**Hand-over note: Z stage for a surface-measurement instrument builder**

The customer builds instruments that bring a probe or a small sample holder up to a surface and then follow it. They need a single-axis nanopositioning Z stage with a long coarse approach and a short fine motion on one axis. They will take 60 a year. This is a premium product: positioning counts for more than price.

**Motion**
- Coarse: at least 20 mm, in steps of 100 nm or less, full range within 15 s. No lost motion on reversal. Height held with the power off.
- Fine: at least 25 µm under closed-loop control, resolving 5 nm.
- It must stop itself at both ends, and survive being driven into them at full motor force.

**Load and position**
- Payload up to 0.5 kg, centre of mass up to 30 mm in front of the mounting face.
- Mostly used upright; sometimes lying flat on the table.

**Room**
- At most 100 mm wide, 50 mm out from the mounting surface and 210 mm along the axis, travel included and plugs excluded. The lower end is free.
- At most 1.5 kg.

**What it meets**
- Optical table: tapped 1/4-20 holes on a 25.4 mm grid, screws put in from the front.
- Angle bracket: 1/4-20 screws from behind on the same grid, reaching up to 12 mm in. Columns 76.2 mm apart in both cases.
- Payload adapters: four 8-32 screws on a 22.23 mm square, entering 2.5 mm.
- Their electronics: 24 V drivers for brushed or stepping motors (up to 32 microsteps a step) on a 9-pin D-sub lead; a -5 to 150 V amplifier with a strain-bridge input on a screened lead with a single-row 9-way micro-D plug. Both leads must unplug at the head. Metal round the 150 V must be earthed.

**Surroundings**
- Laboratory air, 15 to 35 °C, wiped with isopropanol.

---

Heights count up from the base's lower end and depths forward from its back, in mm.

## What the brief asks of the mechanics

The payload weighs 4.9 N. I allow 0.3 kg for the moving parts, so the slide carries about 7.8 N upright and none of it along the axis when lying flat. The range in 15 s means under 2 mm/s. The hardest load is a motor stall against an end stop.

## Decisions

**1. Two stages, the fine one on top.** One screw would need 100,000 steps a turn to resolve 5 nm at 0.5 mm pitch, and a piezo stack alone gives only micrometres. With the fine stage underneath, it would have to shake the whole slide and motor, over 1 kg besides the payload. On top it moves only a small platform and the payload.

**2. Layers that fit in 50 mm.** From the back: 6.35 of base under the rail, a 13 high ball guide, a 10.5 carriage and a 12.6 fine stage, together 42.45. The motor plate is deepest at 44.45. The motor stands in line with the screw. A belt beside it would save length but add its own stretch, and the in-line layout already fits: 167.15 above the base's foot and 17.05 below it at the bottom stop, 184.2 in all.

**3. A thread that makes the step and holds the height.** A standard M5 x 0.8 gives 0.8 mm / 6400 = 125 nm, which fails. M5 x 0.5 gives 78 nm. Its lead angle is atan(0.5 / (π x 4.68)) = 1.95°, well under the friction angle, so it locks; a ball screw has no such lock and could run back. I choose a stepping motor, since a brushed one needs an encoder and hunts about its rest position. At 0.15 friction, driving against the largest spring pull takes 26.5 N x 2.34 mm x 0.21 = 13 N mm; the NEMA 14 motor holds 180 N mm.

**4. Springs against lost motion.** Weight alone can't load the nut when the stage lies flat, and a split nut adds drag that changes with wear. Two extension springs pull the slide toward the motor. Each has 0.6 wire, 4 outside diameter and 122 coils: 81,500 x 0.6⁴ / (8 x 3.4³ x 122) = 0.275 N/mm. Stretched 22 at the top and 48 at the bottom, the pair pulls 12.1 to 26.5 N, always more than the 7.8 N of weight. Half the coils, set for the same 12 N at the top, would reach about 41 N at the bottom. So the springs run nearly the whole height below the motor, in grooves in the carriage.

**5. Where the thrust goes.** The nut sits in the drive block and is shut in by the carriage's end, so the spring load passes from carriage to nut without loading the glue. From the screw it goes, by the grip of two set screws, through a rigid coupling into a thrust bearing in the motor plate, not into the motor's bearings. The coupling has one reamed bore for both shafts, and its set screws push both to the same side.

**6. Ends that survive a stall.** A slippery thread makes a stall harder: at 0.10 friction it gives 180 / (2.34 x 0.15) = about 510 N. Below, two carriage ribs land on the base over 2 x 4.1 x 3.7 = 30 mm², or 17 MPa. Above, the drive block meets the coupling, which closes the force inside the screw, nut, block and coupling. The stops are 26 apart. Normally closed switches open 0.4 before each, leaving 25.2. That is more than the 20 asked, because it nearly spans one 25.4 grid pitch: moving the base by one hole then reaches almost any height.

**7. A direct stack, not a lever.** A 36 long piezo stack has 38 µm of free stroke and, by estimate, 18 N/µm. A half-length stack with a 2:1 lever would give 36 / 4 = 9 N/µm at the platform, before the lever's own bending. The direct stack fits inside a 63.5 long body.

**8. Folded hinges.** Each corner of the platform has two leaves in series, 1.0 thick, 8.5 long and 11.2 deep. One leaf gives 71,700 x 11.2 x 1³ / 8.5³ = 1,310 N/mm, so four pairs give 2.6 N/µm with rigid links; I expect about 1.75 with real ones. Single leaves would give 5.2 N/µm, cut the stroke to about 29 µm and bend each leaf by all of it, not half. The body is 7075-T6, whose fatigue strength is about 160 MPa.

**9. Preload without twisting the stack.** Piezo ceramic must not be pulled or twisted. Its ball end rests in a cup-point screw set without load. A second screw then compresses three disc springs under the platform by 3/8 mm, about 180 N. Some 15 N of that goes into the hinges and lifts the platform 15 / 1.75 = 9 µm. Hinges and discs together are about 2.2 N/µm, so the stroke is 38 x 18 / 20.2 = 34 µm. The hinges then work to 25 µm below rest, and with rigid links a leaf's bending stress would be 3 x 71,700 x 1 x 0.0125 / 8.5² = 37 MPa. Doubled for the notch at the slit's end that is 74, under half the fatigue strength; what wire cutting and anodising take off that strength is to be tested.

**10. 150 V stays in one earthed body.** Stack, strain bridge and socket all sit in the flexure body, which has its own earth tag. Glue alone would give the steel cover behind the wires no sure earth, so an M2 screw with a toothed washer ties it to a bare thread in the body. The screw's head stands 2.1 out of the body's back, in a 2.6 deep recess in the carriage. No internal wire crosses the coarse slide. In the socket, return and earth lie between the drive pin and the bridge pins. The motor and limit switches use eight pins of the D-sub.

**11. Base width from the grid.** Columns 76.2 apart plus 11.1 counterbores make 87.3. The base is 88.9 wide, leaving 0.8 of wall outside them. Six threads for the bracket lie between the eight table holes.

## Making 60 a year

- Base, motor plate, carriage, drive block, housing, striker, nut bars, end cap: 6061-T6, milled and anodised. Sixty a year doesn't repay casting tools. Inside corners are rounded for the cutter; threads, fits and earthing joints stay bare.
- Flexure body: milled, then slit by wire, 0.3 wide. Each slit needs a start hole and must go right through.
- Coupling (6061-T6), lead screw (stainless 303), nut (phosphor bronze): turned.
- Springs: coiled. Cavity cover: laser cut from stainless sheet.
- Bought: motor, rail and block, thrust bearing, stack, strain bridge, disc springs, switches, connectors, pins and screws.

## Putting it together

1. Push the rail against the base's shoulder and screw it down. Fit and wire the switches, then fit the guide block.
2. Bond the nut into the drive block, screw the block to the carriage, pin the springs' lower eyes and fit the striker. Screw the carriage to the guide block.
3. Screw the motor to its plate. Add thrust bearing and coupling, and tighten the shaft's set screw with the coupling held against the bearing. Then fit the lead screw.
4. Wind the screw into the nut. Tighten the plate with the slide at the top, where the nut centres it. Draw the springs up and pin them.
5. Fit the connector housing; solder and fit the D-sub.
6. Build the fine stage: stack, seat screw, discs, preload screw, socket, earth, cover with its earth screw, cap. Test continuity from the socket's earth pin to body, cover, socket shell and end cap. Screw it on, set the switches and calibrate.

## Check against the brief

- Coarse travel 20 mm: met, 25.2 between switches.
- Step 100 nm: 78 nm nominal; evenness of the microsteps to be tested.
- Lost motion: missed by estimate. The nut stays loaded one way if guide and lead drag by less than 12.1 - 7.8 = 4.3 N. But on reversal at the bottom, lying flat, the thread's friction swings by 2 x 26.5 x 2.34 x 0.173 = 21 N mm, and a microstep adds only 180 x sin(90° / 32) = 8.8, so about 190 nm is lost. An encoder on the rear shaft (with its own lead, as the D-sub has only one pin free) or a correction in the driver must be settled before release.
- Range in 15 s: to be tested; it needs about 200 rpm.
- Height held without power: the 1.95° lead angle keeps the slide from running; the motor's small shift toward a full step when its current stops is to be tested.
- Fine travel 25 µm: 34 µm estimated, to be tested.
- 5 nm resolution: to be tested with the customer's electronics.
- Self-stopping at both ends: switches fitted, to be set and tested. Stall force: the lower stop sees only 17 MPa, against a yield of about 276, but the set screws' grip on the lead screw at 510 N is to be tested.
- Payload 0.5 kg: the springs hold it with 4.3 N to spare for drag, which is to be measured; platform tilt with the mass 30 mm out to be tested.
- Size: met, 88.9 x 44.45 x 184.2 of 100 x 50 x 210. Mass: met, 1.19 of 1.5 kg.
- Table, bracket and payload threads: met; 12.7 of full thread for the bracket's 12, 2.54 for the payload's 2.5.
- Leads: both unplug at the head. Their pin assignments must be agreed with the customer. The micro-D plug's centre is 4.2 in front of the base, so the fit of its shell is to be tested.
- Earthing: contacts fitted, continuity to be tested. The flexure body has its tag, and the cover behind the wires has its own screw into the body. Continuity must be tested before any head is connected to a 150 V amplifier, even to calibrate it.
- 15 to 35 °C, wiped with isopropanol: to be tested. The bridge measures the stack, not the frame, which grows about 38 mm x 23.6 µm/m K = 0.9 µm/K outside the loop. The head must settle before measuring.
- Cost: not costed.

Trade-offs I accept:
- Screw, springs and slits are open to dust and to isopropanol, so the wipe must be damp, not wet. This stays open: the customer has yet to be asked, and a wet wipe would need covers over them.
- The fine stage's lead needs slack for the travel.
- The motor plate stands 2 proud of the payload face, so a payload reaching over 61 above the platform's middle can meet it near the top; I must ask how tall theirs are.
- Taking the drive off means unsoldering the limit wires.

design.py (build123d, millimetres) builds the pieces and their assembly, and ends with product, the parts list, where each made piece names the folder of its shop programs. Its other words: bodies: what moves as one, the first standing still; joins: how the copies of a body hold; joints: a tree, each at 0 in the pose drawn; after: joints that move first; stops: copies that meet at the end of a range; couples: gears, screws, belts and cables; followers: pushed along until they touch; springs: their two ends; order: each copy with the way it comes from, and how far; show: about six seconds of the product at work; stands: false if it is held, hung or bolted down; mounted: what a wall, door or bench holds; along: threaded on before the wire is fixed; carries: the load of its use; yearly: how many are made in a year; spec: the ratings, loads, sizes and flows of such a product; harnesses: wires and cables with their ends, holds and runs, cut to length. Part 1 of 2:

FILE: design.py
"""Single-axis Z stage: a stepper slide with 25 mm of travel carries a 34 um piezo flexure stage."""
from collections import namedtuple
from math import cos, radians, tan
from build123d import *

# Heights count up from the base's lower end, depths forward from its back.
Thread = namedtuple("Thread", "d pitch core clear head key", defaults=(0, 0))
M2, M3 = Thread(2, 0.4, 1.6, 2.4, 3.8, 1.5), Thread(3, 0.5, 2.5, 3.4, 5.5, 2.5)
M4, M6, QUARTER = Thread(4, 0.7, 3.3, 4.5, 7, 2), Thread(6, 1, 5, 6.6, 10, 3), Thread(6.35, IN / 20, 5.1, 6.75)
UNC4, UNC8 = Thread(2.84, IN / 40, 2.25, 3.1), Thread(4.17, IN / 32, 3.45, 4.5, 6.85, 3.57)
LEAD = Thread(5, 0.5, 4.5, 6)  # ISO fine thread M5 x 0.5, 6H/6g: 78 nm a step at 6400 steps a turn; locks itself
M2_SINK, M3_SINK, FRAME_SINK, BLOCK_SINK, TABLE_SINK = (4.4, 3.5), (6, 3.1), (7.6, 4.6), (7.6, 5.2), (11.1, 6.35)  # counterbores: across, deep
TAP_LEAD, RUN_OUT = 2.5, 2  # pitches beyond the full thread: the tap's lead, then plain hole
EDGE, PIN_PLAY = 0.4, 0.05  # chamfer of turned ends; room for retaining compound
# Hard stops: above, the drive block meets the coupling, so that a stall doesn't pull on the motor's bearings; below, the carriage's ribs land on the base
UP, DOWN = 10.5, 15.5  # each switch opens 0.4 before its stop

# Base
BASE_W, BASE_L, BASE_T, CORNER = 88.9, 102.1, 31.75, 10.2
HEEL = 5  # chamfer of the lower rear edge
CHANNEL_W, CHANNEL_FLOOR = 52, 19.05
TABLE_X, TABLE_FIRST = 38.1, 14.3  # 1/4-20 screws on the inch grid of an optical table
TABLE_HOLES = [(x, TABLE_FIRST + k * IN) for x in (-TABLE_X, TABLE_X) for k in range(4)]
BRACKET_DEEP = 12.7  # six 1/4-20 threads in the back
BRACKET_HOLES = [(x, TABLE_FIRST + (k + 0.5) * IN) for x in (-TABLE_X, TABLE_X) for k in range(3)]
TROUGH_W, RAIL_SEAT, SHOULDER_T, SHOULDER_L = 28, 6.35, 2, 65  # the rail is pushed against a shoulder on its left
BAY_W, BAY_L, BAY_H, BAY_FLOOR, BAY_R = 14, 65, 44.5, 3.2, 5.5  # for the switches
BAY_X, BAY_FOOT, BAY_TOP = (CHANNEL_W - BAY_W) / 2, BAY_H - BAY_L / 2, BAY_H + BAY_L / 2
WAY_D, WAY_X, WAY_DEPTH = 3.4, 24, 16.3  # wire way from the bay up through the motor plate

# Guide: miniature profile rail 12 with a long block
RAIL_W, RAIL_T, RAIL_L, RAIL_H, RAIL_PITCH, RAIL_SINK = 12, 8, 75, 39, 25, 4.5
GUIDE_W, GUIDE_T, GUIDE_GAP, GUIDE_L, GUIDE_STEEL, GUIDE_PITCH, GUIDE_TAP, GUIDE_H = 27, 13, 3, 45.4, 32.4, 20, 3.5, 42
RAIL_HOLES = [(0, RAIL_H + k * RAIL_PITCH) for k in (-1, 0, 1)]
GUIDE_POCKETS = [(((left + right) / 2, (low + high) / 2), right - left, high - low, floor) for left, right, low, high, floor in (
    (-CHANNEL_W / 2, CHANNEL_W / 2, BAY_FOOT, BAY_TOP, RAIL_SEAT + SHOULDER_T),
    (-TROUGH_W / 2, TROUGH_W / 2, -BAY_FOOT, 2 * BAY_FOOT, RAIL_SEAT + SHOULDER_T),
    (-CHANNEL_W / 2, CHANNEL_W / 2, SHOULDER_L, BAY_TOP, RAIL_SEAT),
    (RAIL_W / 2, CHANNEL_W / 2, BAY_FOOT, BAY_TOP, RAIL_SEAT),
    (-RAIL_W / 2, TROUGH_W / 2, -BAY_FOOT, BAY_TOP, RAIL_SEAT))]

# Motor plate, motor (NEMA 14 face: pilot 22, four M3 on a 26 square) and lead screw
AXIS = 25.4  # depth of the screw's axis
PLATE_D, PLATE_T = 44.45, 19.05
PLATE_TOP = BASE_L + PLATE_T
PLATE_SCREWS = [(x, depth) for x in (-TABLE_X, TABLE_X) for depth in (6.35, 28.5)]
MOTOR_W, MOTOR_L, MOTOR_PITCH, MOTOR_TAP, PILOT_D, PILOT_T = 35, 33, 26, 4, 22, 2
STATOR_D, STATOR_T, STATOR_LIP_W, STATOR_LIP_T, REAR_DISC_D = 42, 12.4, 23, 16.4, 24
SHAFT_D, SHAFT_L, SHAFT_REAR, SHAFT_FLAT_L, FLAT = 5, 24, 13, 7, 2  # FLAT: from the axis
MOTOR_SINK, PILOT_SEAT, SHAFT_WAY = 6.5, (22.05, 2.5), 7
THRUST_D, THRUST_T, THRUST_RING, THRUST_SEAT, THRUST_PROUD = 12, 4, 1, 13, 2.5  # keeps the springs' pull off the motor's bearings; its balls centre the seat ring
COUPLING_D, COUPLING_L, COUPLING_H, COUPLING_ROOM = 14, 16, 89, 16
THRUST_H = COUPLING_H + COUPLING_L
# Set screws (angle, height, thread) push both shafts to the same side of one reamed bore
GRUB_L, GRUBS = 5, [(-45, 4, M4), (-135, 4, M4), (-90, 11.5, M3._replace(key=1.5))]
NOTCH_W, NOTCH_L, NOTCH_DEEP, NOTCH_R = 4.5, 6, 0.9, 2.2  # arched recess between the lower set screws
SCREW_L, SCREW_THREAD, SCREW_TIP, JOURNAL_D, SCREW_FLAT_L = 44, 35.5, 53, 4.99, 5
NUT_D, NUT_L, NUT_PLAY = 8, 8, 0.04  # bonded, and shut in by the carriage

# Fine stage; its sizes count from its own middle and back
FINE_W, FINE_L, FINE_T, FINE_H, RAISE = 50.8, 63.5, 12.2, 30.2, 0.4
FRAME_PITCH = (1.6 * IN, 2.1 * IN)
LOAD_PITCH, LOAD_DEEP = 0.875 * IN, 0.1 * IN  # payload face: four 8-32 UNC, full thread to this depth
PLATFORM_W, PLATFORM_L, KERF, START_D = 32, 40, 0.3, 1.8
LEAF_T, LEAF_L, LEAF_ROOT, LINK_X = 1, 8.5, 14.8, 5.1  # eight leaves, folded in pairs: 1.75 N/um with their links
LOWER_SLIT = -PLATFORM_L / 2 - 2 * (LEAF_T + KERF)
CAP_W, CAP_L, CAP_T = 38.1, 6.35, 12
CAP_SCREW_X, CAP_SCREW_DEPTH, CAP_TAP = 14, CAP_T / 2, 5
FINE_FOOT, FINE_TOP = FINE_H - FINE_L / 2, FINE_H + FINE_L / 2

# The stack's foot is bonded to the platform. The seat screw's cup is run onto its ball without load, centres it and is locked.
# Then 3/8 turn of the preload screw makes the disc springs press the platform up with 180 N: no torque reaches the stack,
# and the hinges work about their relaxed place, at 37 MPa at most. 150 V push the platform about 34 um down.
STACK_W, STACK_L, PAD_T, BALL_R, STACK_Z = 5, 36, 1.5, 2, 6.6  # it pushes in the middle of the leaves' depth
CAVITY_W, CAVITY_FOOT, CAVITY_TOP, CAVITY_DEEP, CAVITY_R, LEDGE = 8.2, -18.5, 22.5, 9.8, 1.6, 1.2  # a ledge and the corners locate the foot
ADJUSTER_L, CUP_D, CUP_SLOPE, DOG_D, DOG_L, DOG_HOLE = 10, 3, 30, 3.9, 3, 10.9
DISC_D, DISC_BORE, DISC_T, DISC_FREE, DISC_COUNT, SHIM_BORE, SHIM_T, PRELOAD_TURN = 8, 4.2, 0.4, 0.6, 3, 4.1, 0.5, 3 / 8
DISC_H = DISC_FREE - PRELOAD_TURN * M6.pitch / DISC_COUNT
DISC_ROOM, DISC_ROOM_DEEP, START_SHORT = (11.6, 3.6), 10.8, 2  # the lower start hole ends in this room
COVER_W, COVER_L, COVER_T, COVER_SEAT, COVER_R, COVER_PLAY = 45, 54.5, 0.5, 0.7, 12, 0.4
RELIEF_W, RELIEF_L, RELIEF_DEEP = 33.5, 47.4, 1  # keeps platform and hinges off the cover
GAUGE_W, GAUGE_L, GAUGE_T = 4, 10, 0.3

# The controller's screened cable plugs into the frame's right side; drive and bridge wires reach the socket in two grooves with earthed metal between
GROOVE_W, GROOVE_Y, GROOVE_DEEP, WIRE_ROOM, WIRE_ROOM_X = 4, 3.8, 4, (8.5, 14.6, 8), 15.75  # the same on the left, or the platform would roll
SOCKET_FLANGE, SOCKET_NOSE, SOCKET_BODY, SOCKET_INSERT, SOCKET_R = (29, 4.4, 0.8), (19.6, 3, 2), (13.6, 3, 3), (12.4, 2), 1.4
SOCKET_PITCH, SOCKET_CUP, SOCKET_JACKS, SOCKET_SCREWS, SOCKET_TAP = 1.27, 2, 16, 24.6, 3.4
SOCKET_RECESS, SOCKET_WINDOW, WINDOW_DEEP, SOCKET_SINK = (30, 5), (14.2, 3.6), 7, SOCKET_FLANGE[2] + SOCKET_NOSE[2]
SOCKET_X = FINE_W / 2 - SOCKET_SINK
EARTH_AT, EARTH_ROOM, EARTH_DEEP, EARTH_TAP = (19.5, 16.5), (4.8, 16), 3.4, 4  # a solder tag on bare metal
EARTH_RING, EARTH_HOLE, EARTH_TAIL, EARTH_EYE, EARTH_T, EARTH_WASHER = 4.2, 2.2, (9, 2.2), 1, 0.3, (4.5, 2.2, 0.3)
COVER_SCREW, COVER_SCREW_ROOM = (-EARTH_AT[0], EARTH_AT[1]), (6, 2.6)  # earths the cavity cover; its head stands in a recess in the carriage: across, deep
FINE_POCKETS = {  # in the back: middle, width, length, depth
    "relief behind the platform": ((0, 0), RELIEF_W, RELIEF_L, RELIEF_DEEP),
    "stack cavity": ((0, (CAVITY_FOOT + CAVITY_TOP) / 2), CAVITY_W, CAVITY_TOP - CAVITY_FOOT, STACK_Z + STACK_W / 2),
    "floor beyond the ledge": ((0, (CAVITY_FOOT + LEDGE + CAVITY_TOP) / 2), CAVITY_W, CAVITY_TOP - CAVITY_FOOT - LEDGE, CAVITY_DEEP),
    "room for the disc springs": ((0, LOWER_SLIT - DISC_ROOM[1] / 2), *DISC_ROOM, DISC_ROOM_DEEP),
    "room behind the socket": ((WIRE_ROOM_X, 0), *WIRE_ROOM),
    "balancing room": ((-WIRE_ROOM_X, 0), *WIRE_ROOM),
    "groove for the drive wires": ((0, GROOVE_Y), 2 * WIRE_ROOM_X, GROOVE_W, GROOVE_DEEP),
    "groove for the bridge wires": ((0, -GROOVE_Y), 2 * WIRE_ROOM_X, GROOVE_W, GROOVE_DEEP),
    "room for the earth tag": ((EARTH_AT[0], EARTH_AT[1] + (EARTH_ROOM[0] - EARTH_ROOM[1]) / 2), *EARTH_ROOM, EARTH_DEEP)}

# Carriage, drive block and springs
CARRIAGE_T, CARRIAGE_SINK = 10.5, 5.5
RIB_T, RIB_FOOT, RIB_TOP, RIB_PLAY = 4, BAY_FOOT + DOWN, 53.5, 0.4  # two ribs on its back; the left is the guide block's reference edge
CARRIAGE_BACK = RAIL_SEAT + GUIDE_T
FINE_BACK = CARRIAGE_BACK + CARRIAGE_T
BLOCK_H, BLOCK_T, BLOCK_FRONT, BLOCK_CORNER, BLOCK_R, BLOCK_SCREW_X, BLOCK_TAP = 69, 9.5, 42, 7.5, 3, 11.3, 8.7
SPRING_X, SPRING_DEPTH, SPRING_D, SPRING_WIRE, SPRING_WAY = 20.6, 22.4, 4, 0.6, 4.5
SPRING_COILS, SPRING_FREE = 122, 80  # wound without initial tension: together 12 to 26 N, against the 8 N of slide and payload
SPRING_GROOVE = (5, SPRING_DEPTH - CARRIAGE_BACK + SPRING_WAY / 2)  # open to the carriage's back, so the lower eye is pinned in sight
RIBS_W = 2 * SPRING_X - SPRING_GROOVE[0]
ANCHOR_D, ANCHOR_L, ANCHOR_LOW, ANCHOR_SLOT = 2, 10, 9.5, (11.2, 2.5, 2.7)  # slot: long, wide, deep
ANCHOR_HIGH = PLATE_TOP - ANCHOR_SLOT[2] + ANCHOR_D / 2
SPRING_H = ANCHOR_LOW - (ANCHOR_D + SPRING_WIRE) / 2  # each hook goes round its pin
SPRING_L = ANCHOR_HIGH - ANCHOR_LOW + ANCHOR_D + SPRING_WIRE

# Limit switches and their striker, keyed in the right rib; a switch set too near only bends its spring lever
SWITCH_L, SWITCH_H, SWITCH_T, SWITCH_FOOT, SWITCH_PITCH, SWITCH_X = 12.8, 6.5, 5.8, 1.5, 6.5, 19.4
LEVER, LEVER_HINGE, LEVER_ROLL, LEVER_LIFT, LEVER_SWING = (10.8, 0.3, 3.2), (5.4, 5.3), 1.2, 12.5, 10.5
PRESSED, TAG_PITCH, TAG_L = 6, 5.08, 3.5  # the lever's tip over the holes at the hard stop; the switch opens at 6.4
SWITCH_SET, SWITCH_SLOT, SWITCH_SINK, NUT_BAR = 0.5, 2.5, (5, 2.2), (10.5, 4, 3.2)  # set from behind: its screws slide 0.5 each way
STRIKER, STRIKER_X, STRIKER_TAP, STRIKER_SLOT = (4.2, 4, 14.5), 16, 4.5, 4.1
STRIKER_H = BAY_H + (DOWN - UP) / 2
SWITCH_HS = [BAY_H + s * ((UP + DOWN + STRIKER[1]) / 2 + PRESSED) for s in (-1, 1)]
SWITCH_HOLES = [(SWITCH_X + s * SWITCH_PITCH / 2, h) for h in SWITCH_HS for s in (-1, 1)]

# Connector housing with a D-sub 9 (shell size E, 4-40 posts 25 apart)
HOUSING_W, HOUSING_X, HOUSING_CORNER, HOUSING_PITCH = 12.2, 23.7, 1, 27
HOUSING_WALL, HOUSING_ROOF, HOLLOW_W, HOLLOW_R, WINDOW, HOUSING_TAP = 4, 1.5, 21.6, 2.2, (11.2, 19.6), 6.5
DSUB_FLANGE, DSUB_SHELL, DSUB_BODY, DSUB_CUP = (30.8, 12.5, 0.8), (17.3, 7.9, 6), (19.2, 10.7, 3.5), 2.5
DSUB_PITCH, DSUB_ROWS, POST_PITCH, POST_AF, POST_L, POST_THREAD = 2.77, 2.84, 25, 4.75, 6, 4.75
DSUB_PINS = [(k * DSUB_PITCH / 2, DSUB_ROWS / 2 * (1 if k % 2 else -1)) for k in range(-4, 5)]
DSUB_X, DSUB_H = HOUSING_X + HOUSING_W / 2, PLATE_TOP + MOTOR_L / 2
CUP_X = DSUB_X - DSUB_BODY[2] - DSUB_CUP

SIDES, OVER = (-1, 1), Rot(180, 0, 0)
FRONT, BACK, ABOVE, BELOW, LEFT, RIGHT = (0, -1, 0), (0, 1, 0), (0, 0, 1), (0, 0, -1), (-1, 0, 0), (1, 0, 0)
ON, UNDER = (Align.CENTER, Align.CENTER, Align.MIN), (Align.CENTER, Align.CENTER, Align.MAX)


def square(across, along, middle=0):
    return [(i * across / 2, middle + j * along / 2) for i, j in ((-1, -1), (1, -1), (1, 1), (-1, 1))]


def shouldered(width, near, far, corner):
    """A rectangle whose two near corners are cut at 45 degrees."""
    x = width / 2
    return [(corner - x, near), (x - corner, near), (x, near + corner), (x, far), (-x, far), (-x, near + corner)]


BASE_OUTLINE = shouldered(BASE_W, 0, BASE_L, CORNER)
PLATE_OUTLINE = shouldered(BASE_W, AXIS - PLATE_D, AXIS, CORNER)
BLOCK_OUTLINE = shouldered(FINE_W, AXIS - BLOCK_FRONT, AXIS - CARRIAGE_BACK, BLOCK_CORNER)
SPRING_WAYS = [(s * SPRING_X, AXIS - SPRING_DEPTH) for s in SIDES]
START_HOLES = [(-PLATFORM_W / 2, 0), (PLATFORM_W / 2, 0), (0, PLATFORM_L / 2), (0, LOWER_SLIT)]


def tapped(thread, deep):
    Hole(thread.d / 2, deep + TAP_LEAD * thread.pitch)
    Hole(thread.core / 2, deep + (TAP_LEAD + RUN_OUT) * thread.pitch)


def sunk(thread, sink):
    CounterBoreHole(thread.clear / 2, sink[0] / 2, sink[1])


def on_end(y, places):
    """Places (x, z) on the upper end of a piece that lies on its back."""
    return Locations(*[Location((x, y, z), (-90, 0, 0)) for x, z in places])


def make_base():
    with BuildPart() as base:
        with BuildSketch():
            Polygon(*BASE_OUTLINE, align=None)
        extrude(amount=BASE_T)
        chamfer(base.edges().group_by(Axis.Z)[0].sort_by(Axis.Y)[0], HEEL)
        with Locations((0, BASE_L / 2, CHANNEL_FLOOR)):
            Box(CHANNEL_W, BASE_L, BASE_T, align=ON, mode=Mode.SUBTRACT)
        with Locations((0, BASE_L, AXIS - COUPLING_ROOM / 2)):
            Box(COUPLING_ROOM, BASE_L, BASE_T, align=ON, mode=Mode.SUBTRACT)
        for middle, wide, long, floor in (*GUIDE_POCKETS, ((BAY_X, BAY_H), BAY_W, BAY_L, BAY_FLOOR)):
            with BuildSketch(Plane.XY.offset(floor)), Locations(middle):
                RectangleRounded(wide, long, BAY_R)
            extrude(amount=BASE_T, mode=Mode.SUBTRACT)
        with Locations((0, 0, BASE_T)), Locations(*TABLE_HOLES):
            sunk(QUARTER, TABLE_SINK)
        with Locations(*BRACKET_HOLES):
            tapped(QUARTER, BRACKET_DEEP)
        with Locations(*RAIL_HOLES):
            Hole(M3.d / 2)
        for wide, deep in ((SWITCH_SLOT, BAY_FLOOR), SWITCH_SINK):
            with BuildSketch(), Locations(*SWITCH_HOLES):
                SlotCenterToCenter(2 * SWITCH_SET, wide, rotation=90)
            extrude(amount=deep, mode=Mode.SUBTRACT)
        with on_end(BASE_L, PLATE_SCREWS):  # these threads run out into the top table holes
            Hole(M3.d / 2, BASE_L - TABLE_HOLES[-1][1])
        with on_end(BASE_L, [(WAY_X, WAY_DEPTH)]):
            Hole(WAY_D / 2, BASE_L - BAY_H)
    return base.part


def make_motor_plate():
    with BuildPart() as plate:
        with BuildSketch():
            Polygon(*PLATE_OUTLINE, align=None)
        extrude(amount=PLATE_T)
        Hole(COUPLING_ROOM / 2, THRUST_H + THRUST_PROUD - BASE_L)
        Hole(THRUST_SEAT / 2, THRUST_H + THRUST_T - BASE_L)
        with Locations(OVER), GridLocations(MOTOR_PITCH, MOTOR_PITCH, 2, 2):
            sunk(M3, (M3_SINK[0], MOTOR_SINK))
        with Locations((0, 0, PLATE_T)):
            CounterBoreHole(SHAFT_WAY / 2, PILOT_SEAT[0] / 2, PILOT_SEAT[1])
            with Locations(*[(x, AXIS - depth) for x, depth in PLATE_SCREWS]):
                sunk(M3, M3_SINK)
            with Locations((HOUSING_X, 0)), GridLocations(0, HOUSING_PITCH, 1, 2):
                tapped(M3, HOUSING_TAP)
            with Locations(*SPRING_WAYS):
                Hole(SPRING_WAY / 2)
        with BuildSketch(Plane.XY.offset(PLATE_T)):
            with Locations(*SPRING_WAYS):
                SlotOverall(*ANCHOR_SLOT[:2], rotation=90)
        extrude(amount=-ANCHOR_SLOT[2], mode=Mode.SUBTRACT)
        with Locations((WAY_X, AXIS - WAY_DEPTH)):
            Hole(WAY_D / 2)
    return plate.part


def make_carriage():
    with BuildPart() as carriage:
        with Locations((0, (FINE_FOOT + BLOCK_H) / 2)):
            Box(FINE_W, BLOCK_H - FINE_FOOT, CARRIAGE_T, align=ON)
        with BuildSketch():
            with Locations((0, (RIB_FOOT + RIB_TOP) / 2)):
                Rectangle(RIBS_W, RIB_TOP - RIB_FOOT)
            with Locations((RIB_PLAY / 2, GUIDE_H)):
                Rectangle(GUIDE_W + RIB_PLAY, GUIDE_L, mode=Mode.SUBTRACT)
            with Locations((STRIKER_X, STRIKER_H)):
                Rectangle(2 * STRIKER[0], STRIKER_SLOT, mode=Mode.SUBTRACT)
        extrude(amount=-RIB_T)
        with BuildSketch(), Locations(*[(s * SPRING_X, BLOCK_H) for s in SIDES]):
            SlotCenterToCenter(2 * (BLOCK_H - ANCHOR_LOW), SPRING_GROOVE[0], rotation=90)
        extrude(amount=SPRING_GROOVE[1], mode=Mode.SUBTRACT)
        with Locations(*square(*FRAME_PITCH, FINE_H)):
            Hole(UNC8.d / 2)
        with Locations((0, GUIDE_H, CARRIAGE_T)), GridLocations(GUIDE_PITCH, GUIDE_PITCH, 2, 2):
            sunk(M3, (M3_SINK[0], CARRIAGE_SINK))
        with Locations((STRIKER_X, STRIKER_H, CARRIAGE_T)):
            sunk(M2, M2_SINK)
        with Locations((COVER_SCREW[0], FINE_H + COVER_SCREW[1], CARRIAGE_T)):
            Hole(COVER_SCREW_ROOM[0] / 2, COVER_SCREW_ROOM[1])
        with Locations(*[Location((s * FINE_W / 2, ANCHOR_LOW, SPRING_DEPTH - CARRIAGE_BACK), (0, s * 90, 0)) for s in SIDES]):
            Hole((ANCHOR_D + PIN_PLAY) / 2, ANCHOR_L)
        with on_end(BLOCK_H, [(s * BLOCK_SCREW_X, CARRIAGE_T / 2) for s in SIDES]):
            tapped(UNC8, BLOCK_TAP)
        with on_end(BLOCK_H, [(0, AXIS - CARRIAGE_BACK)]):
            Hole(LEAD.clear / 2, SCREW_THREAD - NUT_L)
    return carriage.part


def make_drive_block():
    with BuildPart() as block:
        with BuildSketch():
            Polygon(*BLOCK_OUTLINE, align=None)
            fillet(vertices().group_by(Axis.Y)[-1], BLOCK_R)
        extrude(amount=BLOCK_T)
        Hole(LEAD.clear / 2)
        Hole(NUT_D / 2, NUT_L)
        with Locations((0, AXIS - CARRIAGE_BACK - CARRIAGE_T / 2, BLOCK_T)), GridLocations(2 * BLOCK_SCREW_X, 0, 2, 1):
            sunk(UNC8, BLOCK_SINK)
        with Locations(*SPRING_WAYS):
            Hole(SPRING_WAY / 2)
    return block.part


def slits():
    """The four wire cuts that free the platform and leave a folded hinge at each corner."""
    inner, middle, outer = (PLATFORM_L / 2 + k * (LEAF_T + KERF) for k in range(3))
    side = PLATFORM_W / 2
    runs = [(side, -middle, side, middle), (0, inner, LINK_X, inner), (0, -outer, LINK_X, -outer)]
    for s in SIDES:
        runs += [(LEAF_ROOT - LEAF_L + KERF / 2, s * middle, side, s * middle), (LINK_X, s * inner, LINK_X, s * outer)]
        runs += [(LINK_X, s * y, LEAF_ROOT - KERF / 2, s * y) for y in (inner, outer)]
    with BuildSketch() as cuts:
        for x0, y0, x1, y1 in runs:
            with Locations(((x0 + x1) / 2, (y0 + y1) / 2)):
                Rectangle(abs(x1 - x0) + KERF, abs(y1 - y0) + KERF)
        mirror(about=Plane.YZ)
    return cuts.sketch


def make_flexure_body():
    cuts = slits()
    with BuildPart() as body:
        Box(FINE_W, FINE_L, FINE_T, align=ON)
        Box(PLATFORM_W, PLATFORM_L, FINE_T + RAISE, align=ON)
        with BuildSketch():
            RectangleRounded(COVER_W, COVER_L, COVER_R)
        extrude(amount=COVER_SEAT, mode=Mode.SUBTRACT)
        for middle, wide, long, deep in FINE_POCKETS.values():
            with BuildSketch(), Locations(middle):
                RectangleRounded(wide, long, CAVITY_R)
            extrude(amount=deep, mode=Mode.SUBTRACT)
        for size, deep in ((SOCKET_RECESS, SOCKET_SINK), (SOCKET_WINDOW, WINDOW_DEEP)):
            with BuildSketch(Plane.YZ.offset(FINE_W / 2)), Locations((0, FINE_T / 2)):
                RectangleRounded(*size, CAVITY_R)
            extrude(amount=-deep, mode=Mode.SUBTRACT)
        with Locations(Location((SOCKET_X, 0, FINE_T / 2), (0, 90, 0))), GridLocations(0, SOCKET_SCREWS, 1, 2):
            tapped(M2, SOCKET_TAP)
        with Locations(EARTH_AT):
            tapped(M2, EARTH_DEEP + EARTH_TAP)
        with Locations(COVER_SCREW):
            tapped(M2, COVER_SEAT + EARTH_TAP)
        with Locations((0, 0, FINE_T)), GridLocations(*FRAME_PITCH, 2, 2):
            sunk(UNC8, FRAME_SINK)
        with Locations((0, 0, FINE_T + RAISE)), GridLocations(LOAD_PITCH, LOAD_PITCH, 2, 2):
            tapped(UNC8, LOAD_DEEP)
        with on_end(FINE_L / 2, [(s * CAP_SCREW_X, CAP_SCREW_DEPTH) for s in SIDES]):
            tapped(M3, CAP_TAP)
        with on_end(FINE_L / 2, [(0, STACK_Z)]):  # seat screw
            Hole(M6.d / 2, FINE_L / 2 - CAVITY_TOP)
        with Locations(Location((0, -FINE_L / 2, STACK_Z), (90, 0, 0))):  # preload screw; its dog stays clear of the platform
            Hole(M6.d / 2, FINE_L / 2 + LOWER_SLIT - KERF)
            Hole(M6.core / 2, DOG_HOLE)
        with Locations(*START_HOLES[:-1]):
            Hole(START_D / 2)
        with Locations((*START_HOLES[-1], FINE_T)):
            Hole(START_D / 2, START_SHORT)
        extrude(cuts, amount=2 * FINE_T, both=True, mode=Mode.SUBTRACT)
    return body.part


def make_end_cap():  # covers the seat screw once it is set
    with BuildPart() as cap:
        with Locations((0, CAP_L / 2)):
            Box(CAP_W, CAP_L, CAP_T, align=ON)
        with on_end(CAP_L, [(s * CAP_SCREW_X, CAP_SCREW_DEPTH) for s in SIDES]):
            sunk(M3, M3_SINK)
    return cap.part


def make_nut_bar():
    with BuildPart() as bar:
        Box(*NUT_BAR, align=ON)
        with GridLocations(SWITCH_PITCH, 0, 2, 1):
            Hole(M2.d / 2)
    return bar.part


def make_striker():
    with BuildPart() as striker:
        Box(*STRIKER, align=ON)
        tapped(M2, STRIKER_TAP)
    return striker.part


def make_cavity_cover():
    with BuildPart() as cover:
        with BuildSketch():
            RectangleRounded(COVER_W - COVER_PLAY, COVER_L - COVER_PLAY, COVER_R)
        extrude(amount=COVER_T)
        with Locations(COVER_SCREW):
            Hole(M2.clear / 2)
    return cover.part


def make_connector_housing():
    with BuildPart() as housing:
        Box(HOUSING_W, MOTOR_W, MOTOR_L, align=ON)
        chamfer(housing.edges().filter_by(Axis.Z).group_by(Axis.X)[-1], HOUSING_CORNER)
        with BuildSketch(Plane.YZ.offset(HOUSING_W / 2 - HOUSING_WALL)):
            RectangleRounded(HOLLOW_W, 2 * (MOTOR_L - HOUSING_ROOF), HOLLOW_R)
        extrude(amount=-HOUSING_W, mode=Mode.SUBTRACT)
        with BuildSketch(Plane.YZ), Locations((0, MOTOR_L / 2)):
            RectangleRounded(*WINDOW, HOLLOW_R)
            with GridLocations(0, POST_PITCH, 1, 2):
                Circle(UNC4.d / 2)
        extrude(amount=HOUSING_W, mode=Mode.SUBTRACT)
        with Locations((0, 0, MOTOR_L)), GridLocations(0, HOUSING_PITCH, 1, 2):
            sunk(M3, M3_SINK)
    return housing.part


def radial(angle, radius, height):
    return Rot(0, 0, angle) * Location((radius, 0, height), (0, 90, 0))


def make_coupling():
    with BuildPart() as coupling:
        Cylinder(COUPLING_D / 2, COUPLING_L, align=ON)
        Hole(SHAFT_D / 2)
        chamfer(coupling.edges().filter_by(GeomType.CIRCLE), EDGE)
        for a, h, thread in GRUBS:
            with Locations(radial(a, 0, h)):
                Cylinder(thread.d / 2, COUPLING_D, align=ON, mode=Mode.SUBTRACT)
        with BuildSketch(Plane.XZ.offset(COUPLING_D / 2)):
            RectangleRounded(NOTCH_W, 2 * NOTCH_L, NOTCH_R)
        extrude(amount=-NOTCH_DEEP, mode=Mode.SUBTRACT)
    return coupling.part


def make_lead_screw():
    with BuildPart() as screw:
        Cylinder(JOURNAL_D / 2, SCREW_L, align=ON)
        Cylinder(LEAD.d / 2, SCREW_THREAD, align=ON)
        ends = screw.edges().filter_by(GeomType.CIRCLE).sort_by(Axis.Z)
        chamfer([ends[0], ends[-1]], EDGE)
        with Locations(*[radial(a, FLAT, COUPLING_H + h - SCREW_TIP) for a, h, _ in GRUBS[:2]]):
            Box(SCREW_FLAT_L, LEAD.d, LEAD.d, align=ON, mode=Mode.SUBTRACT)
    return screw.part


def tube(outer, bore, length):
    with BuildPart() as ring:
        Cylinder(outer / 2, length, align=ON)
        Hole(bore / 2)
    return ring.part


def slab(width, depth, height):
    with BuildPart() as piece:
        Box(width, depth, height, align=ON)
    return piece.part


def make_nut():
    with BuildPart() as nut:
        Cylinder((NUT_D - NUT_PLAY) / 2, NUT_L, align=ON)
        chamfer(nut.edges().filter_by(GeomType.CIRCLE), EDGE)
        Hole(LEAD.d / 2)
    return nut.part


def make_spring():
    return tube(SPRING_D, SPRING_D - 2 * SPRING_WIRE, SPRING_L)


# Bought parts
def hex_socket(thread, top):
    with BuildSketch(Plane.XY.offset(top)) as key:
        RegularPolygon(thread.key / 2, 6, major_radius=False)
    extrude(key.sketch, amount=-0.55 * thread.d, mode=Mode.SUBTRACT)


def make_cap_screw(thread, length):
    with BuildPart() as screw:
        Cylinder(thread.head / 2, thread.d, align=ON)
        Cylinder(thread.d / 2, length, align=UNDER)
        ends = screw.edges().filter_by(GeomType.CIRCLE).sort_by(Axis.Z)
        chamfer([ends[0], ends[-1]], thread.d / 10)
        hex_socket(thread, thread.d)
    return screw.part


def make_set_screw(thread):
    with BuildPart() as screw:
        Cylinder(thread.d / 2, GRUB_L, align=UNDER)
        chamfer(screw.edges().sort_by(Axis.Z)[0], 0.5)
        hex_socket(thread, 0)
    return screw.part


def make_seat_screw():
    with BuildPart() as screw:
        with BuildSketch(Plane.XZ):
            Polygon((0, CUP_D / 2 * tan(radians(CUP_SLOPE))), (CUP_D / 2, 0), (M6.d / 2, (M6.d - CUP_D) / 2),
                    (M6.d / 2, ADJUSTER_L), (0, ADJUSTER_L), align=None)
        revolve(axis=Axis.Z)
        hex_socket(M6, ADJUSTER_L)
    return screw.part


def make_preload_screw():
    with BuildPart() as screw:
        Cylinder(M6.d / 2, ADJUSTER_L - DOG_L, align=ON)
        Cylinder(DOG_D / 2, DOG_L, align=UNDER)
        hex_socket(M6, ADJUSTER_L - DOG_L)
    return screw.part


def make_disc_spring():  # as fitted
    with BuildPart() as disc:
        with BuildSketch(Plane.XZ):
            Polygon((DISC_D / 2, -DISC_H / 2), (DISC_D / 2, DISC_T - DISC_H / 2), (DISC_BORE / 2, DISC_H / 2), (DISC_BORE / 2, DISC_H / 2 - DISC_T), align=None)
        revolve(axis=Axis.Z)
    return disc.part


def make_piezo_stack():
    with BuildPart() as stack:
        Box(STACK_W, STACK_W, PAD_T + STACK_L, align=UNDER)
        Sphere(BALL_R)
    return stack.part


def make_pin(d, length):
    with BuildPart() as pin:
        Cylinder(d / 2, length, align=ON)
        chamfer(pin.edges().filter_by(GeomType.CIRCLE), d / 10)
    return pin.part


def make_guide_rail():
    with BuildPart() as rail:
        Box(RAIL_W, RAIL_L, RAIL_T, align=ON)
        with Locations((0, 0, 5)), GridLocations(RAIL_W, 0, 2, 1):  # ball tracks
            Cylinder(1.2, RAIL_L, rotation=(90, 0, 0), mode=Mode.SUBTRACT)
        with Locations((0, 0, RAIL_T)), GridLocations(0, RAIL_PITCH, 1, len(RAIL_HOLES)):
            sunk(M3, (M3_SINK[0], RAIL_SINK))
    return rail.part


def make_guide_block():
    with BuildPart() as block:
        with Locations((0, 0, GUIDE_GAP)):
            Box(GUIDE_W, GUIDE_STEEL, GUIDE_T - GUIDE_GAP, align=ON)
            Box(GUIDE_W - 1, GUIDE_L, GUIDE_T - GUIDE_GAP - 0.5, align=ON)  # end caps with wipers
        Box(RAIL_W + 0.1, GUIDE_L, RAIL_T + 0.05, align=ON, mode=Mode.SUBTRACT)
        with Locations((0, 0, 5)), GridLocations(RAIL_W, 0, 2, 1):  # rows of balls
            Cylinder(1.15, GUIDE_L, rotation=(90, 0, 0))
        with Locations((0, 0, GUIDE_T)), GridLocations(GUIDE_PITCH, GUIDE_PITCH, 2, 2):
            Hole(M3.d / 2, GUIDE_TAP)
    return block.part


def make_motor_stator():
    with BuildPart() as stator:
        with Locations((0, 0, MOTOR_L / 2)):
            Box(MOTOR_W, MOTOR_W, STATOR_T)
            Cylinder(STATOR_D / 2, STATOR_T, mode=Mode.INTERSECT)
            Box(STATOR_LIP_W, MOTOR_W, STATOR_LIP_T)
            Box(MOTOR_W, STATOR_LIP_W, STATOR_LIP_T)
        Hole(SHAFT_D / 2 + 0.05)
    return stator.part


def make_motor_caps():
    stator = make_motor_stator()
    with BuildPart() as caps:
        Box(MOTOR_W, MOTOR_W, MOTOR_L, align=ON)
        fillet(caps.edges().filter_by(Axis.Z), 1.5)
        Cylinder(PILOT_D / 2, PILOT_T, align=UNDER)
        with Locations((0, 0, MOTOR_L / 2)):
            Box(MOTOR_W, MOTOR_W, STATOR_T, mode=Mode.SUBTRACT)
        add(stator, mode=Mode.SUBTRACT)
        Hole(SHAFT_D / 2 + 0.05)
        with GridLocations(MOTOR_PITCH, MOTOR_PITCH, 2, 2):
            Hole(M3.d / 2, MOTOR_TAP)
            with Locations((0, 0, MOTOR_L)):
                Hole(M3.head / 2, 2)
    return caps.part


def make_motor_case_screw():
    with BuildPart() as head:
        Cylinder(M3.head / 2 - 0.2, 2.2, align=ON)
        fillet(head.edges().sort_by(Axis.Z)[-1], 0.6)
        with Locations((0, 0, 1), Location((0, 0, 1), (0, 0, 90))):
            Box(3, 0.7, 2, align=ON, mode=Mode.SUBTRACT)
    return head.part


def make_motor_shaft():
    with BuildPart() as shaft:
        with Locations((0, 0, -SHAFT_L)):
            Cylinder(SHAFT_D / 2, SHAFT_L + MOTOR_L + SHAFT_REAR, align=ON)
        fillet(shaft.edges().sort_by(Axis.Z)[-1], 1.2)
        with Locations(radial(GRUBS[2][0], FLAT, -SHAFT_L)):
            Box(2 * SHAFT_FLAT_L, SHAFT_D, SHAFT_D, align=ON, mode=Mode.SUBTRACT)
    return shaft.part


def d_shape(length, width, radius):
    with BuildSketch() as outline:
        Trapezoid(length, width, 80)
        fillet(outline.vertices(), radius)
    return outline.sketch


def make_dsub_shell():
    front, rear, inside = d_shape(*DSUB_SHELL[:2], 2.5), d_shape(*DSUB_BODY[:2], 2.5), d_shape(DSUB_SHELL[0] - 1, DSUB_SHELL[1] - 1, 2)
    with BuildPart() as shell:
        with BuildSketch():
            RectangleRounded(*DSUB_FLANGE[:2], 1)
            with GridLocations(POST_PITCH, 0, 2, 1):
                Circle(UNC4.clear / 2, mode=Mode.SUBTRACT)
        extrude(amount=DSUB_FLANGE[2])
        extrude(front, amount=DSUB_FLANGE[2] + DSUB_SHELL[2])
        extrude(rear, amount=-DSUB_BODY[2])
        extrude(inside, amount=10, both=True, mode=Mode.SUBTRACT)
    return shell.part


def make_dsub_insert():
    inside = d_shape(DSUB_SHELL[0] - 1, DSUB_SHELL[1] - 1, 2)
    with BuildPart() as insert:
        extrude(inside, amount=DSUB_FLANGE[2] + DSUB_SHELL[2])
        extrude(inside, amount=-DSUB_BODY[2])
        with Locations(*DSUB_PINS):
            Cylinder(0.7, DSUB_BODY[2] + DSUB_CUP, align=UNDER)
            Cylinder(0.55, 10, align=ON, mode=Mode.SUBTRACT)
    return insert.part


def make_jack_post():
    with BuildPart() as post:
        with BuildSketch():
            RegularPolygon(POST_AF / 2, 6, major_radius=False, rotation=30)
            Circle(UNC4.d / 2, mode=Mode.SUBTRACT)
        extrude(amount=POST_L)
        with Locations((0, 0, 1)):
            Cylinder(UNC4.d / 2, POST_THREAD + 1, align=UNDER)
    return post.part


def make_piezo_socket():
    with BuildPart() as socket:
        for size, reach in ((SOCKET_FLANGE, SOCKET_FLANGE[2]), (SOCKET_NOSE, SOCKET_SINK), (SOCKET_BODY, -SOCKET_BODY[2])):
            with BuildSketch():
                RectangleRounded(*size[:2], SOCKET_R)
                SlotOverall(*SOCKET_INSERT, mode=Mode.SUBTRACT)
            extrude(amount=reach)
        with GridLocations(SOCKET_SCREWS, 0, 2, 1):
            Hole(M2.clear / 2)
        with GridLocations(SOCKET_JACKS, 0, 2, 1):  # 0-80 threads for the plug's jack screws
            Hole(0.03 * IN)
    return socket.part


def make_piezo_socket_insert():
    with BuildPart() as insert:
        with BuildSketch(Plane.XY.offset(SOCKET_SINK)):
            SlotOverall(*SOCKET_INSERT)
        extrude(amount=-SOCKET_SINK - SOCKET_BODY[2])
        with GridLocations(SOCKET_PITCH, 0, 9, 1):
            Cylinder(0.35, SOCKET_BODY[2] + SOCKET_CUP, align=UNDER)
            Cylinder(0.3, SOCKET_SINK, align=ON, mode=Mode.SUBTRACT)
    return insert.part


def make_earth_tag():
    long, wide = EARTH_TAIL
    with BuildPart() as tag:
        with BuildSketch():
            Circle(EARTH_RING / 2)
            with Locations((long / 2, 0)):
                SlotOverall(long, wide)
            Circle(EARTH_HOLE / 2, mode=Mode.SUBTRACT)
            with Locations((long - wide / 2, 0)):
                Circle(EARTH_EYE / 2, mode=Mode.SUBTRACT)
        extrude(amount=EARTH_T)
    return tag.part


def make_limit_switch():
    with BuildPart() as switch:
        with Locations((0, SWITCH_H / 2 - SWITCH_FOOT)):
            Box(SWITCH_L, SWITCH_H, SWITCH_T)
        with GridLocations(SWITCH_PITCH, 0, 2, 1):
            Hole(M2.d / 2)
        with Locations(LEVER_HINGE):
            Cylinder(LEVER_ROLL / 2 + 0.05, LEVER[2] + 0.2, mode=Mode.SUBTRACT)
        with Locations((0, -SWITCH_FOOT - TAG_L / 2)), GridLocations(TAG_PITCH, 0, 3, 1):
            Box(0.5, TAG_L, 1.2)
    return switch.part


def make_switch_lever():
    with BuildPart() as lever:
        with Locations(Location(LEVER_HINGE, -LEVER_LIFT)):
            Cylinder(LEVER_ROLL / 2, LEVER[2])
            Box(*LEVER, align=(Align.MAX, Align.CENTER, Align.CENTER))
    return lever.part


def at(x, depth, height):
    return (x, -depth, height - FINE_FOOT)


def upright(height, x=0, depth=AXIS):
    return Location(at(x, depth, height))


def facing(x, depth, height):
    return Location(at(x, depth, height), (90, 0, 0))

STACK_DEPTH, BALL_H = FINE_BACK + STACK_Z, FINE_H + CAVITY_FOOT + PAD_T + STACK_L
SEAT_H = BALL_H + BALL_R / cos(radians(CUP_SLOPE)) - CUP_D / 2 * tan(radians(CUP_SLOPE))
SHIM_H, SWITCH_DEPTH = FINE_H + LOWER_SLIT + KERF / 2 - SHIM_T, BAY_FLOOR + SWITCH_T / 2
GAUGE_DEPTH, SOCKET_DEPTH = STACK_DEPTH - STACK_W / 2 - GAUGE_T, FINE_BACK + FINE_T / 2
EARTH = facing(EARTH_AT[0], FINE_BACK + EARTH_DEEP, FINE_H + EARTH_AT[1]) * Rot(0, 0, -90) * OVER
COVER_EARTH = facing(COVER_SCREW[0], FINE_BACK + COVER_SEAT - COVER_T, FINE_H + COVER_SCREW[1]) * OVER
SOCKET = Location(at(SOCKET_X, SOCKET_DEPTH, FINE_H), (0, 90, 0))

if __name__ == "__main__":
    short_screw, inch_screw, anchor = make_cap_screw(M3, 8), make_cap_screw(UNC8, IN / 2), make_pin(ANCHOR_D, ANCHOR_L)
    dsub = Location(at(DSUB_X, AXIS, DSUB_H), (0, 90, 180))
    switches = [facing(SWITCH_X, SWITCH_DEPTH, h) * Rot(a, 0, 0) for h, a in zip(SWITCH_HS, (0, 180))]
    grubs = [upright(COUPLING_H) * radial(a, FLAT + GRUB_L, h) * make_set_screw(thread) for a, h, thread in GRUBS]
    assembly = Compound(children=[
        facing(0, 0, 0) * make_base(),  # Base-1
        facing(0, RAIL_SEAT, RAIL_H) * make_guide_rail(),  # Guide rail-1
        facing(0, RAIL_SEAT, GUIDE_H) * make_guide_block(),  # Guide block-1
        *[facing(x, RAIL_SEAT + RAIL_T - RAIL_SINK, h) * short_screw for x, h in RAIL_HOLES],  # Rail screw
        *[place * make_limit_switch() for place in switches],  # Limit switch
        *[place * make_switch_lever() for place in switches],  # Switch lever
        *[facing(SWITCH_X, BAY_FLOOR + SWITCH_T, h) * make_nut_bar() for h in SWITCH_HS],  # Nut bar
        *[facing(x, SWITCH_SINK[1], h) * OVER * make_cap_screw(M2, 10) for x, h in SWITCH_HOLES],  # Switch screw
        facing(0, CARRIAGE_BACK, 0) * make_carriage(),  # Carriage-1
        *[facing(x, FINE_BACK - CARRIAGE_SINK, h) * short_screw for x, h in square(GUIDE_PITCH, GUIDE_PITCH, GUIDE_H)],  # Carriage screw
        facing(STRIKER_X, CARRIAGE_BACK, STRIKER_H) * OVER * make_striker(),  # Striker-1
        facing(STRIKER_X, FINE_BACK - M2_SINK[1], STRIKER_H) * make_cap_screw(M2, 10),  # Striker screw-1
        upright(BLOCK_H) * make_drive_block(),  # Drive block-1
        upright(BLOCK_H) * make_nut(),  # Nut-1
        *[upright(BLOCK_H + BLOCK_T - BLOCK_SINK[1], s * BLOCK_SCREW_X, FINE_BACK - CARRIAGE_T / 2) * inch_screw for s in SIDES],  # Block screw
        *[upright(SPRING_H, s * SPRING_X, SPRING_DEPTH) * make_spring() for s in SIDES],  # Spring
        *[upright(ANCHOR_LOW, s * FINE_W / 2, SPRING_DEPTH) * Rot(0, -s * 90, 0) * anchor for s in SIDES],  # Anchor pin
        *[facing(s * SPRING_X, SPRING_DEPTH - ANCHOR_L / 2, ANCHOR_HIGH) * anchor for s in SIDES],  # Anchor pin
        upright(BASE_L) * make_motor_plate(),  # Motor plate-1
        *[upright(PLATE_TOP - M3_SINK[1], *place) * make_cap_screw(M3, 20) for place in PLATE_SCREWS],  # Plate screw
        upright(PLATE_TOP) * make_motor_caps(),  # Motor caps-1
        upright(PLATE_TOP) * make_motor_stator(),  # Motor stator-1
        upright(PLATE_TOP) * make_motor_shaft(),  # Motor shaft-1
        upright(PLATE_TOP + MOTOR_L) * tube(REAR_DISC_D, SHAFT_D + 1, 0.3),  # Motor rear disc-1
        *[upright(PLATE_TOP + MOTOR_L - 2, *place) * make_motor_case_screw() for place in square(MOTOR_PITCH, MOTOR_PITCH, AXIS)],  # Motor case screw
        *[upright(BASE_L + MOTOR_SINK, *place) * OVER * make_cap_screw(M3, 16) for place in square(MOTOR_PITCH, MOTOR_PITCH, AXIS)],  # Motor screw
        upright(THRUST_H) * tube(THRUST_D - 0.2, SHAFT_D, THRUST_T - THRUST_RING),  # Thrust bearing shaft ring-1
        upright(THRUST_H + THRUST_T - THRUST_RING) * tube(THRUST_D, SHAFT_D + 0.2, THRUST_RING),  # Thrust bearing seat ring-1
        upright(COUPLING_H) * make_coupling(),  # Coupling-1
        grubs[0],  # Set screw-1
        grubs[1],  # Set screw-2
        grubs[2],  # Shaft screw-1
        upright(SCREW_TIP) * make_lead_screw(),  # Lead screw-1
        upright(PLATE_TOP, HOUSING_X) * make_connector_housing(),  # Connector housing-1
        *[upright(PLATE_TOP + MOTOR_L - M3_SINK[1], HOUSING_X, AXIS + s * HOUSING_PITCH / 2) * make_cap_screw(M3, 35) for s in SIDES],  # Housing screw
        dsub * make_dsub_shell(),  # Connector shell-1
        dsub * make_dsub_insert(),  # Connector insert-1
        *[dsub * Pos(s * POST_PITCH / 2, 0, DSUB_FLANGE[2]) * make_jack_post() for s in SIDES],  # Jack post
        facing(0, FINE_BACK, FINE_H) * make_flexure_body(),  # Flexure body-1
        *[facing(x, FINE_BACK + FINE_T - FRAME_SINK[1], h) * inch_screw for x, h in square(*FRAME_PITCH, FINE_H)],  # Frame screw
        upright(BALL_H, 0, STACK_DEPTH) * make_piezo_stack(),  # Piezo stack-1
        facing(0, GAUGE_DEPTH, FINE_H) * slab(GAUGE_W, GAUGE_L, GAUGE_T),  # Strain sensor-1
        upright(SEAT_H, 0, STACK_DEPTH) * make_seat_screw(),  # Seat screw-1
        upright(SHIM_H, 0, STACK_DEPTH) * tube(DISC_D, SHIM_BORE, SHIM_T),  # Shim-1
        *[upright(SHIM_H - (k + 0.5) * DISC_H, 0, STACK_DEPTH) * Rot(180 * (k + 1), 0, 0) * make_disc_spring() for k in range(DISC_COUNT)],  # Disc spring
        upright(SHIM_H - DISC_COUNT * DISC_H, 0, STACK_DEPTH) * OVER * make_preload_screw(),  # Preload screw-1
        SOCKET * make_piezo_socket(),  # Piezo socket-1
        SOCKET * make_piezo_socket_insert(),  # Piezo socket insert-1
        *[SOCKET * Pos(s * SOCKET_SCREWS / 2, 0, SOCKET_FLANGE[2]) * make_cap_screw(M2, 4) for s in SIDES],  # Socket screw
        EARTH * make_earth_tag(),  # Earth tag-1
        EARTH * Pos(0, 0, EARTH_T) * tube(*EARTH_WASHER),  # Earth washer-1
        EARTH * Pos(0, 0, EARTH_T + EARTH_WASHER[2]) * make_cap_screw(M2, 4),  # Earth screw-1
        facing(0, FINE_BACK + COVER_SEAT - COVER_T, FINE_H) * make_cavity_cover(),  # Cavity cover-1
        COVER_EARTH * tube(*EARTH_WASHER),  # Earth washer-2
        COVER_EARTH * Pos(0, 0, EARTH_WASHER[2]) * make_cap_screw(M2, 4),  # Earth screw-2
        facing(0, FINE_BACK, FINE_TOP) * make_end_cap(),  # End cap-1
        *[upright(FINE_TOP + CAP_L - M3_SINK[1], s * CAP_SCREW_X, FINE_BACK + CAP_SCREW_DEPTH) * short_screw for s in SIDES],  # Cap screw
    ])


def copies(name, count):
    return [f"{name}-{k + 1}" for k in range(count)]


def made(folder, material="aluminium 6061-T6", finish="black anodised", **more):
    return {"folder": folder, "material": material, "finish": finish, **more}


def unit(name, material, finish, grams, **more):
    return {"bought": name, "material": material, "finish": finish, "grams": grams, **more}


def threads(thread, male, start, end, places=((0, 0),)):
    return [{"male": male, "d": thread.d, "pitch": thread.pitch, "from": [x, y, start], "to": [x, y, end]} for x, y in places]


def put(names, way, travel=40):
    return {"put": [names] if isinstance(names, str) else names, "from": way, "travel": travel}


def soldered(copy, middle, out, row, pitch, pins):
    places = {pin: tuple(Vector(middle) + Vector(row) * pitch * (k - (len(pins) - 1) / 2)) for k, pin in enumerate(pins)}
    return {"on": copy, "by": "solder", "at": middle, "out": out, "row": row, "pins": places}


def socket_cups(pins):
    """Neighbouring cups of the piezo socket, whose pin 1 is uppermost."""
    height = FINE_H + (5 - (int(pins[0]) + int(pins[-1])) / 2) * SOCKET_PITCH
    return soldered("Piezo socket insert-1", at(SOCKET_X - SOCKET_BODY[2] - SOCKET_CUP, SOCKET_DEPTH, height), LEFT, BELOW, SOCKET_PITCH, pins)


def glued(copy, place):
    return {"by": "glue", "on": copy, "at": place, "along": ABOVE}


MOTOR = "NEMA 14 stepper motor 35 x 33, double shaft 5 x 24 and 13, 0.18 N m, 0.8 A"
GUIDE = "profile rail and carriage miniature 12, long, preloaded, 75 long, 3.72 kN"
SWITCH = "subminiature microswitch with lever, 13 x 6, 3 A, solder tags"
MICRO_D = "low-profile micro-D panel socket, one row of 9 at 1.27, solder cups, 3 A, 300 V"
THRUST, DSUB = "thrust ball bearing 5 x 12 x 4", "D-sub 9 socket, solder cups, 3 A"
GRUB_COPIES = [*copies("Set screw", 2), "Shaft screw-1"]
STAINLESS, PALE = "stainless steel", "#e8e8e6 anodised"

product = {
    "name": "Single-axis nanopositioning Z stage",
    "yearly": 60,
    "pieces": {
        "Base": made("base"),
        "Motor plate": made("motor_plate"),
        "Carriage": made("carriage"),
        "Drive block": made("drive_block"),
        "Connector housing": made("connector_housing"),
        "Coupling": made("coupling"),
        "Striker": made("striker"),
        "Nut bar": made("nut_bar"),
        "Flexure body": made("flexure_body", "aluminium 7075-T6", PALE),
        "End cap": made("end_cap", finish=PALE),
        "Lead screw": made("lead_screw", "stainless steel 303", STAINLESS, threads=threads(LEAD, True, 0, SCREW_THREAD)),
        "Nut": made("nut", "phosphor bronze", "bronze", threads=threads(LEAD, False, 0, NUT_L)),
        "Spring": made("spring", "spring steel", "bright steel"),
        "Cavity cover": made("cavity_cover", "stainless steel 304", STAINLESS),
        "Piezo stack": unit("multilayer piezo stack 5 x 5 x 36, 150 V, 38 um, with ceramic end plate and ball end", "ceramic PZT", "black plastic", 7),
        "Seat screw": unit("cup point set screw ISO 4029 M6 x 10", "hardened steel", "blackened steel", 1.4,
                           threads=threads(M6, True, ADJUSTER_L, (M6.d - CUP_D) / 2)),
        "Preload screw": unit("dog point set screw ISO 4028 M6 x 10", "hardened steel", "blackened steel", 1.3, threads=threads(M6, True, ADJUSTER_L - DOG_L, 0)),
        "Disc spring": unit("disc spring DIN 2093 A, 8 x 4.2 x 0.4, 210 N", "spring steel 51CrV4", "phosphated, dark grey", 0.11, flexible=True),
        "Shim": unit("shim ring DIN 988 4 x 8 x 0.5", "spring steel", "bright steel", 0.15),
        "Strain sensor": unit("piezoresistive full-bridge strain gauge 4 x 10, 5 V", "polyimide", "orange plastic", 0.1),
        "Motor caps": unit(MOTOR, "die-cast aluminium", "black paint", 32, threads=threads(M3, False, 0, MOTOR_TAP, square(MOTOR_PITCH, MOTOR_PITCH))),
        "Motor stator": unit(MOTOR, "laminated steel", "dark grey paint", 125),
        "Motor shaft": unit(MOTOR, "stainless steel 303", "ground steel", 11),
        "Motor rear disc": unit(MOTOR, "aluminium", "aluminium", 0.4),
        "Motor case screw": unit(MOTOR, "steel", "zinc steel", 0.3),
        "Thrust bearing shaft ring": unit(THRUST, "bearing steel", "ground steel", 1.3),
        "Thrust bearing seat ring": unit(THRUST, "bearing steel", "ground steel", 0.7),
        "Guide rail": unit(GUIDE, "bearing steel", "ground steel", 49),
        "Guide block": unit(GUIDE, "bearing steel", "ground steel", 54,
                            threads=threads(M3, False, GUIDE_T, GUIDE_T - GUIDE_TAP, square(GUIDE_PITCH, GUIDE_PITCH))),
        "Limit switch": unit(SWITCH, "pbt", "black plastic", 0.5),
        "Switch lever": unit(SWITCH, "stainless steel 301", STAINLESS, 0.1),
        "Connector shell": unit(DSUB, "steel", "nickel", 4),
        "Connector insert": unit(DSUB, "pbt", "black plastic", 3),
        "Jack post": unit("D-sub jack post 4-40 x 3/16", "brass", "nickel", 1, threads=threads(UNC4, True, 0, -POST_THREAD)),
        "Piezo socket": unit(MICRO_D, "aluminium", "nickel", 0.6),
        "Piezo socket insert": unit(MICRO_D, "pps", "black plastic", 0.4),
        "Earth tag": unit("solder tag M2, straight", "brass, tinned", "tinned", 0.06),
        "Earth washer": unit("toothed lock washer DIN 6798 M2", STAINLESS, STAINLESS, 0.03),
        **{name: unit("socket cap screw 8-32 x 1/2", STAINLESS, STAINLESS, 2.2, threads=threads(UNC8, True, 0, -IN / 2))
           for name in ("Frame screw", "Block screw")},
        **{name: {"bought": size, "finish": STAINLESS} for name, size in {
            "Rail screw": "ISO4762 M3x8", "Carriage screw": "ISO4762 M3x8", "Cap screw": "ISO4762 M3x8", "Motor screw": "ISO4762 M3x16",
            "Plate screw": "ISO4762 M3x20", "Housing screw": "ISO4762 M3x35", "Switch screw": "ISO4762 M2x10", "Set screw": "ISO4026 M4x5",
            "Shaft screw": "ISO4026 M3x5", "Socket screw": "ISO4762 M2x4", "Striker screw": "ISO4762 M2x10", "Earth screw": "ISO4762 M2x4", "Anchor pin": "ISO2338 2x10"}.items()},
    },
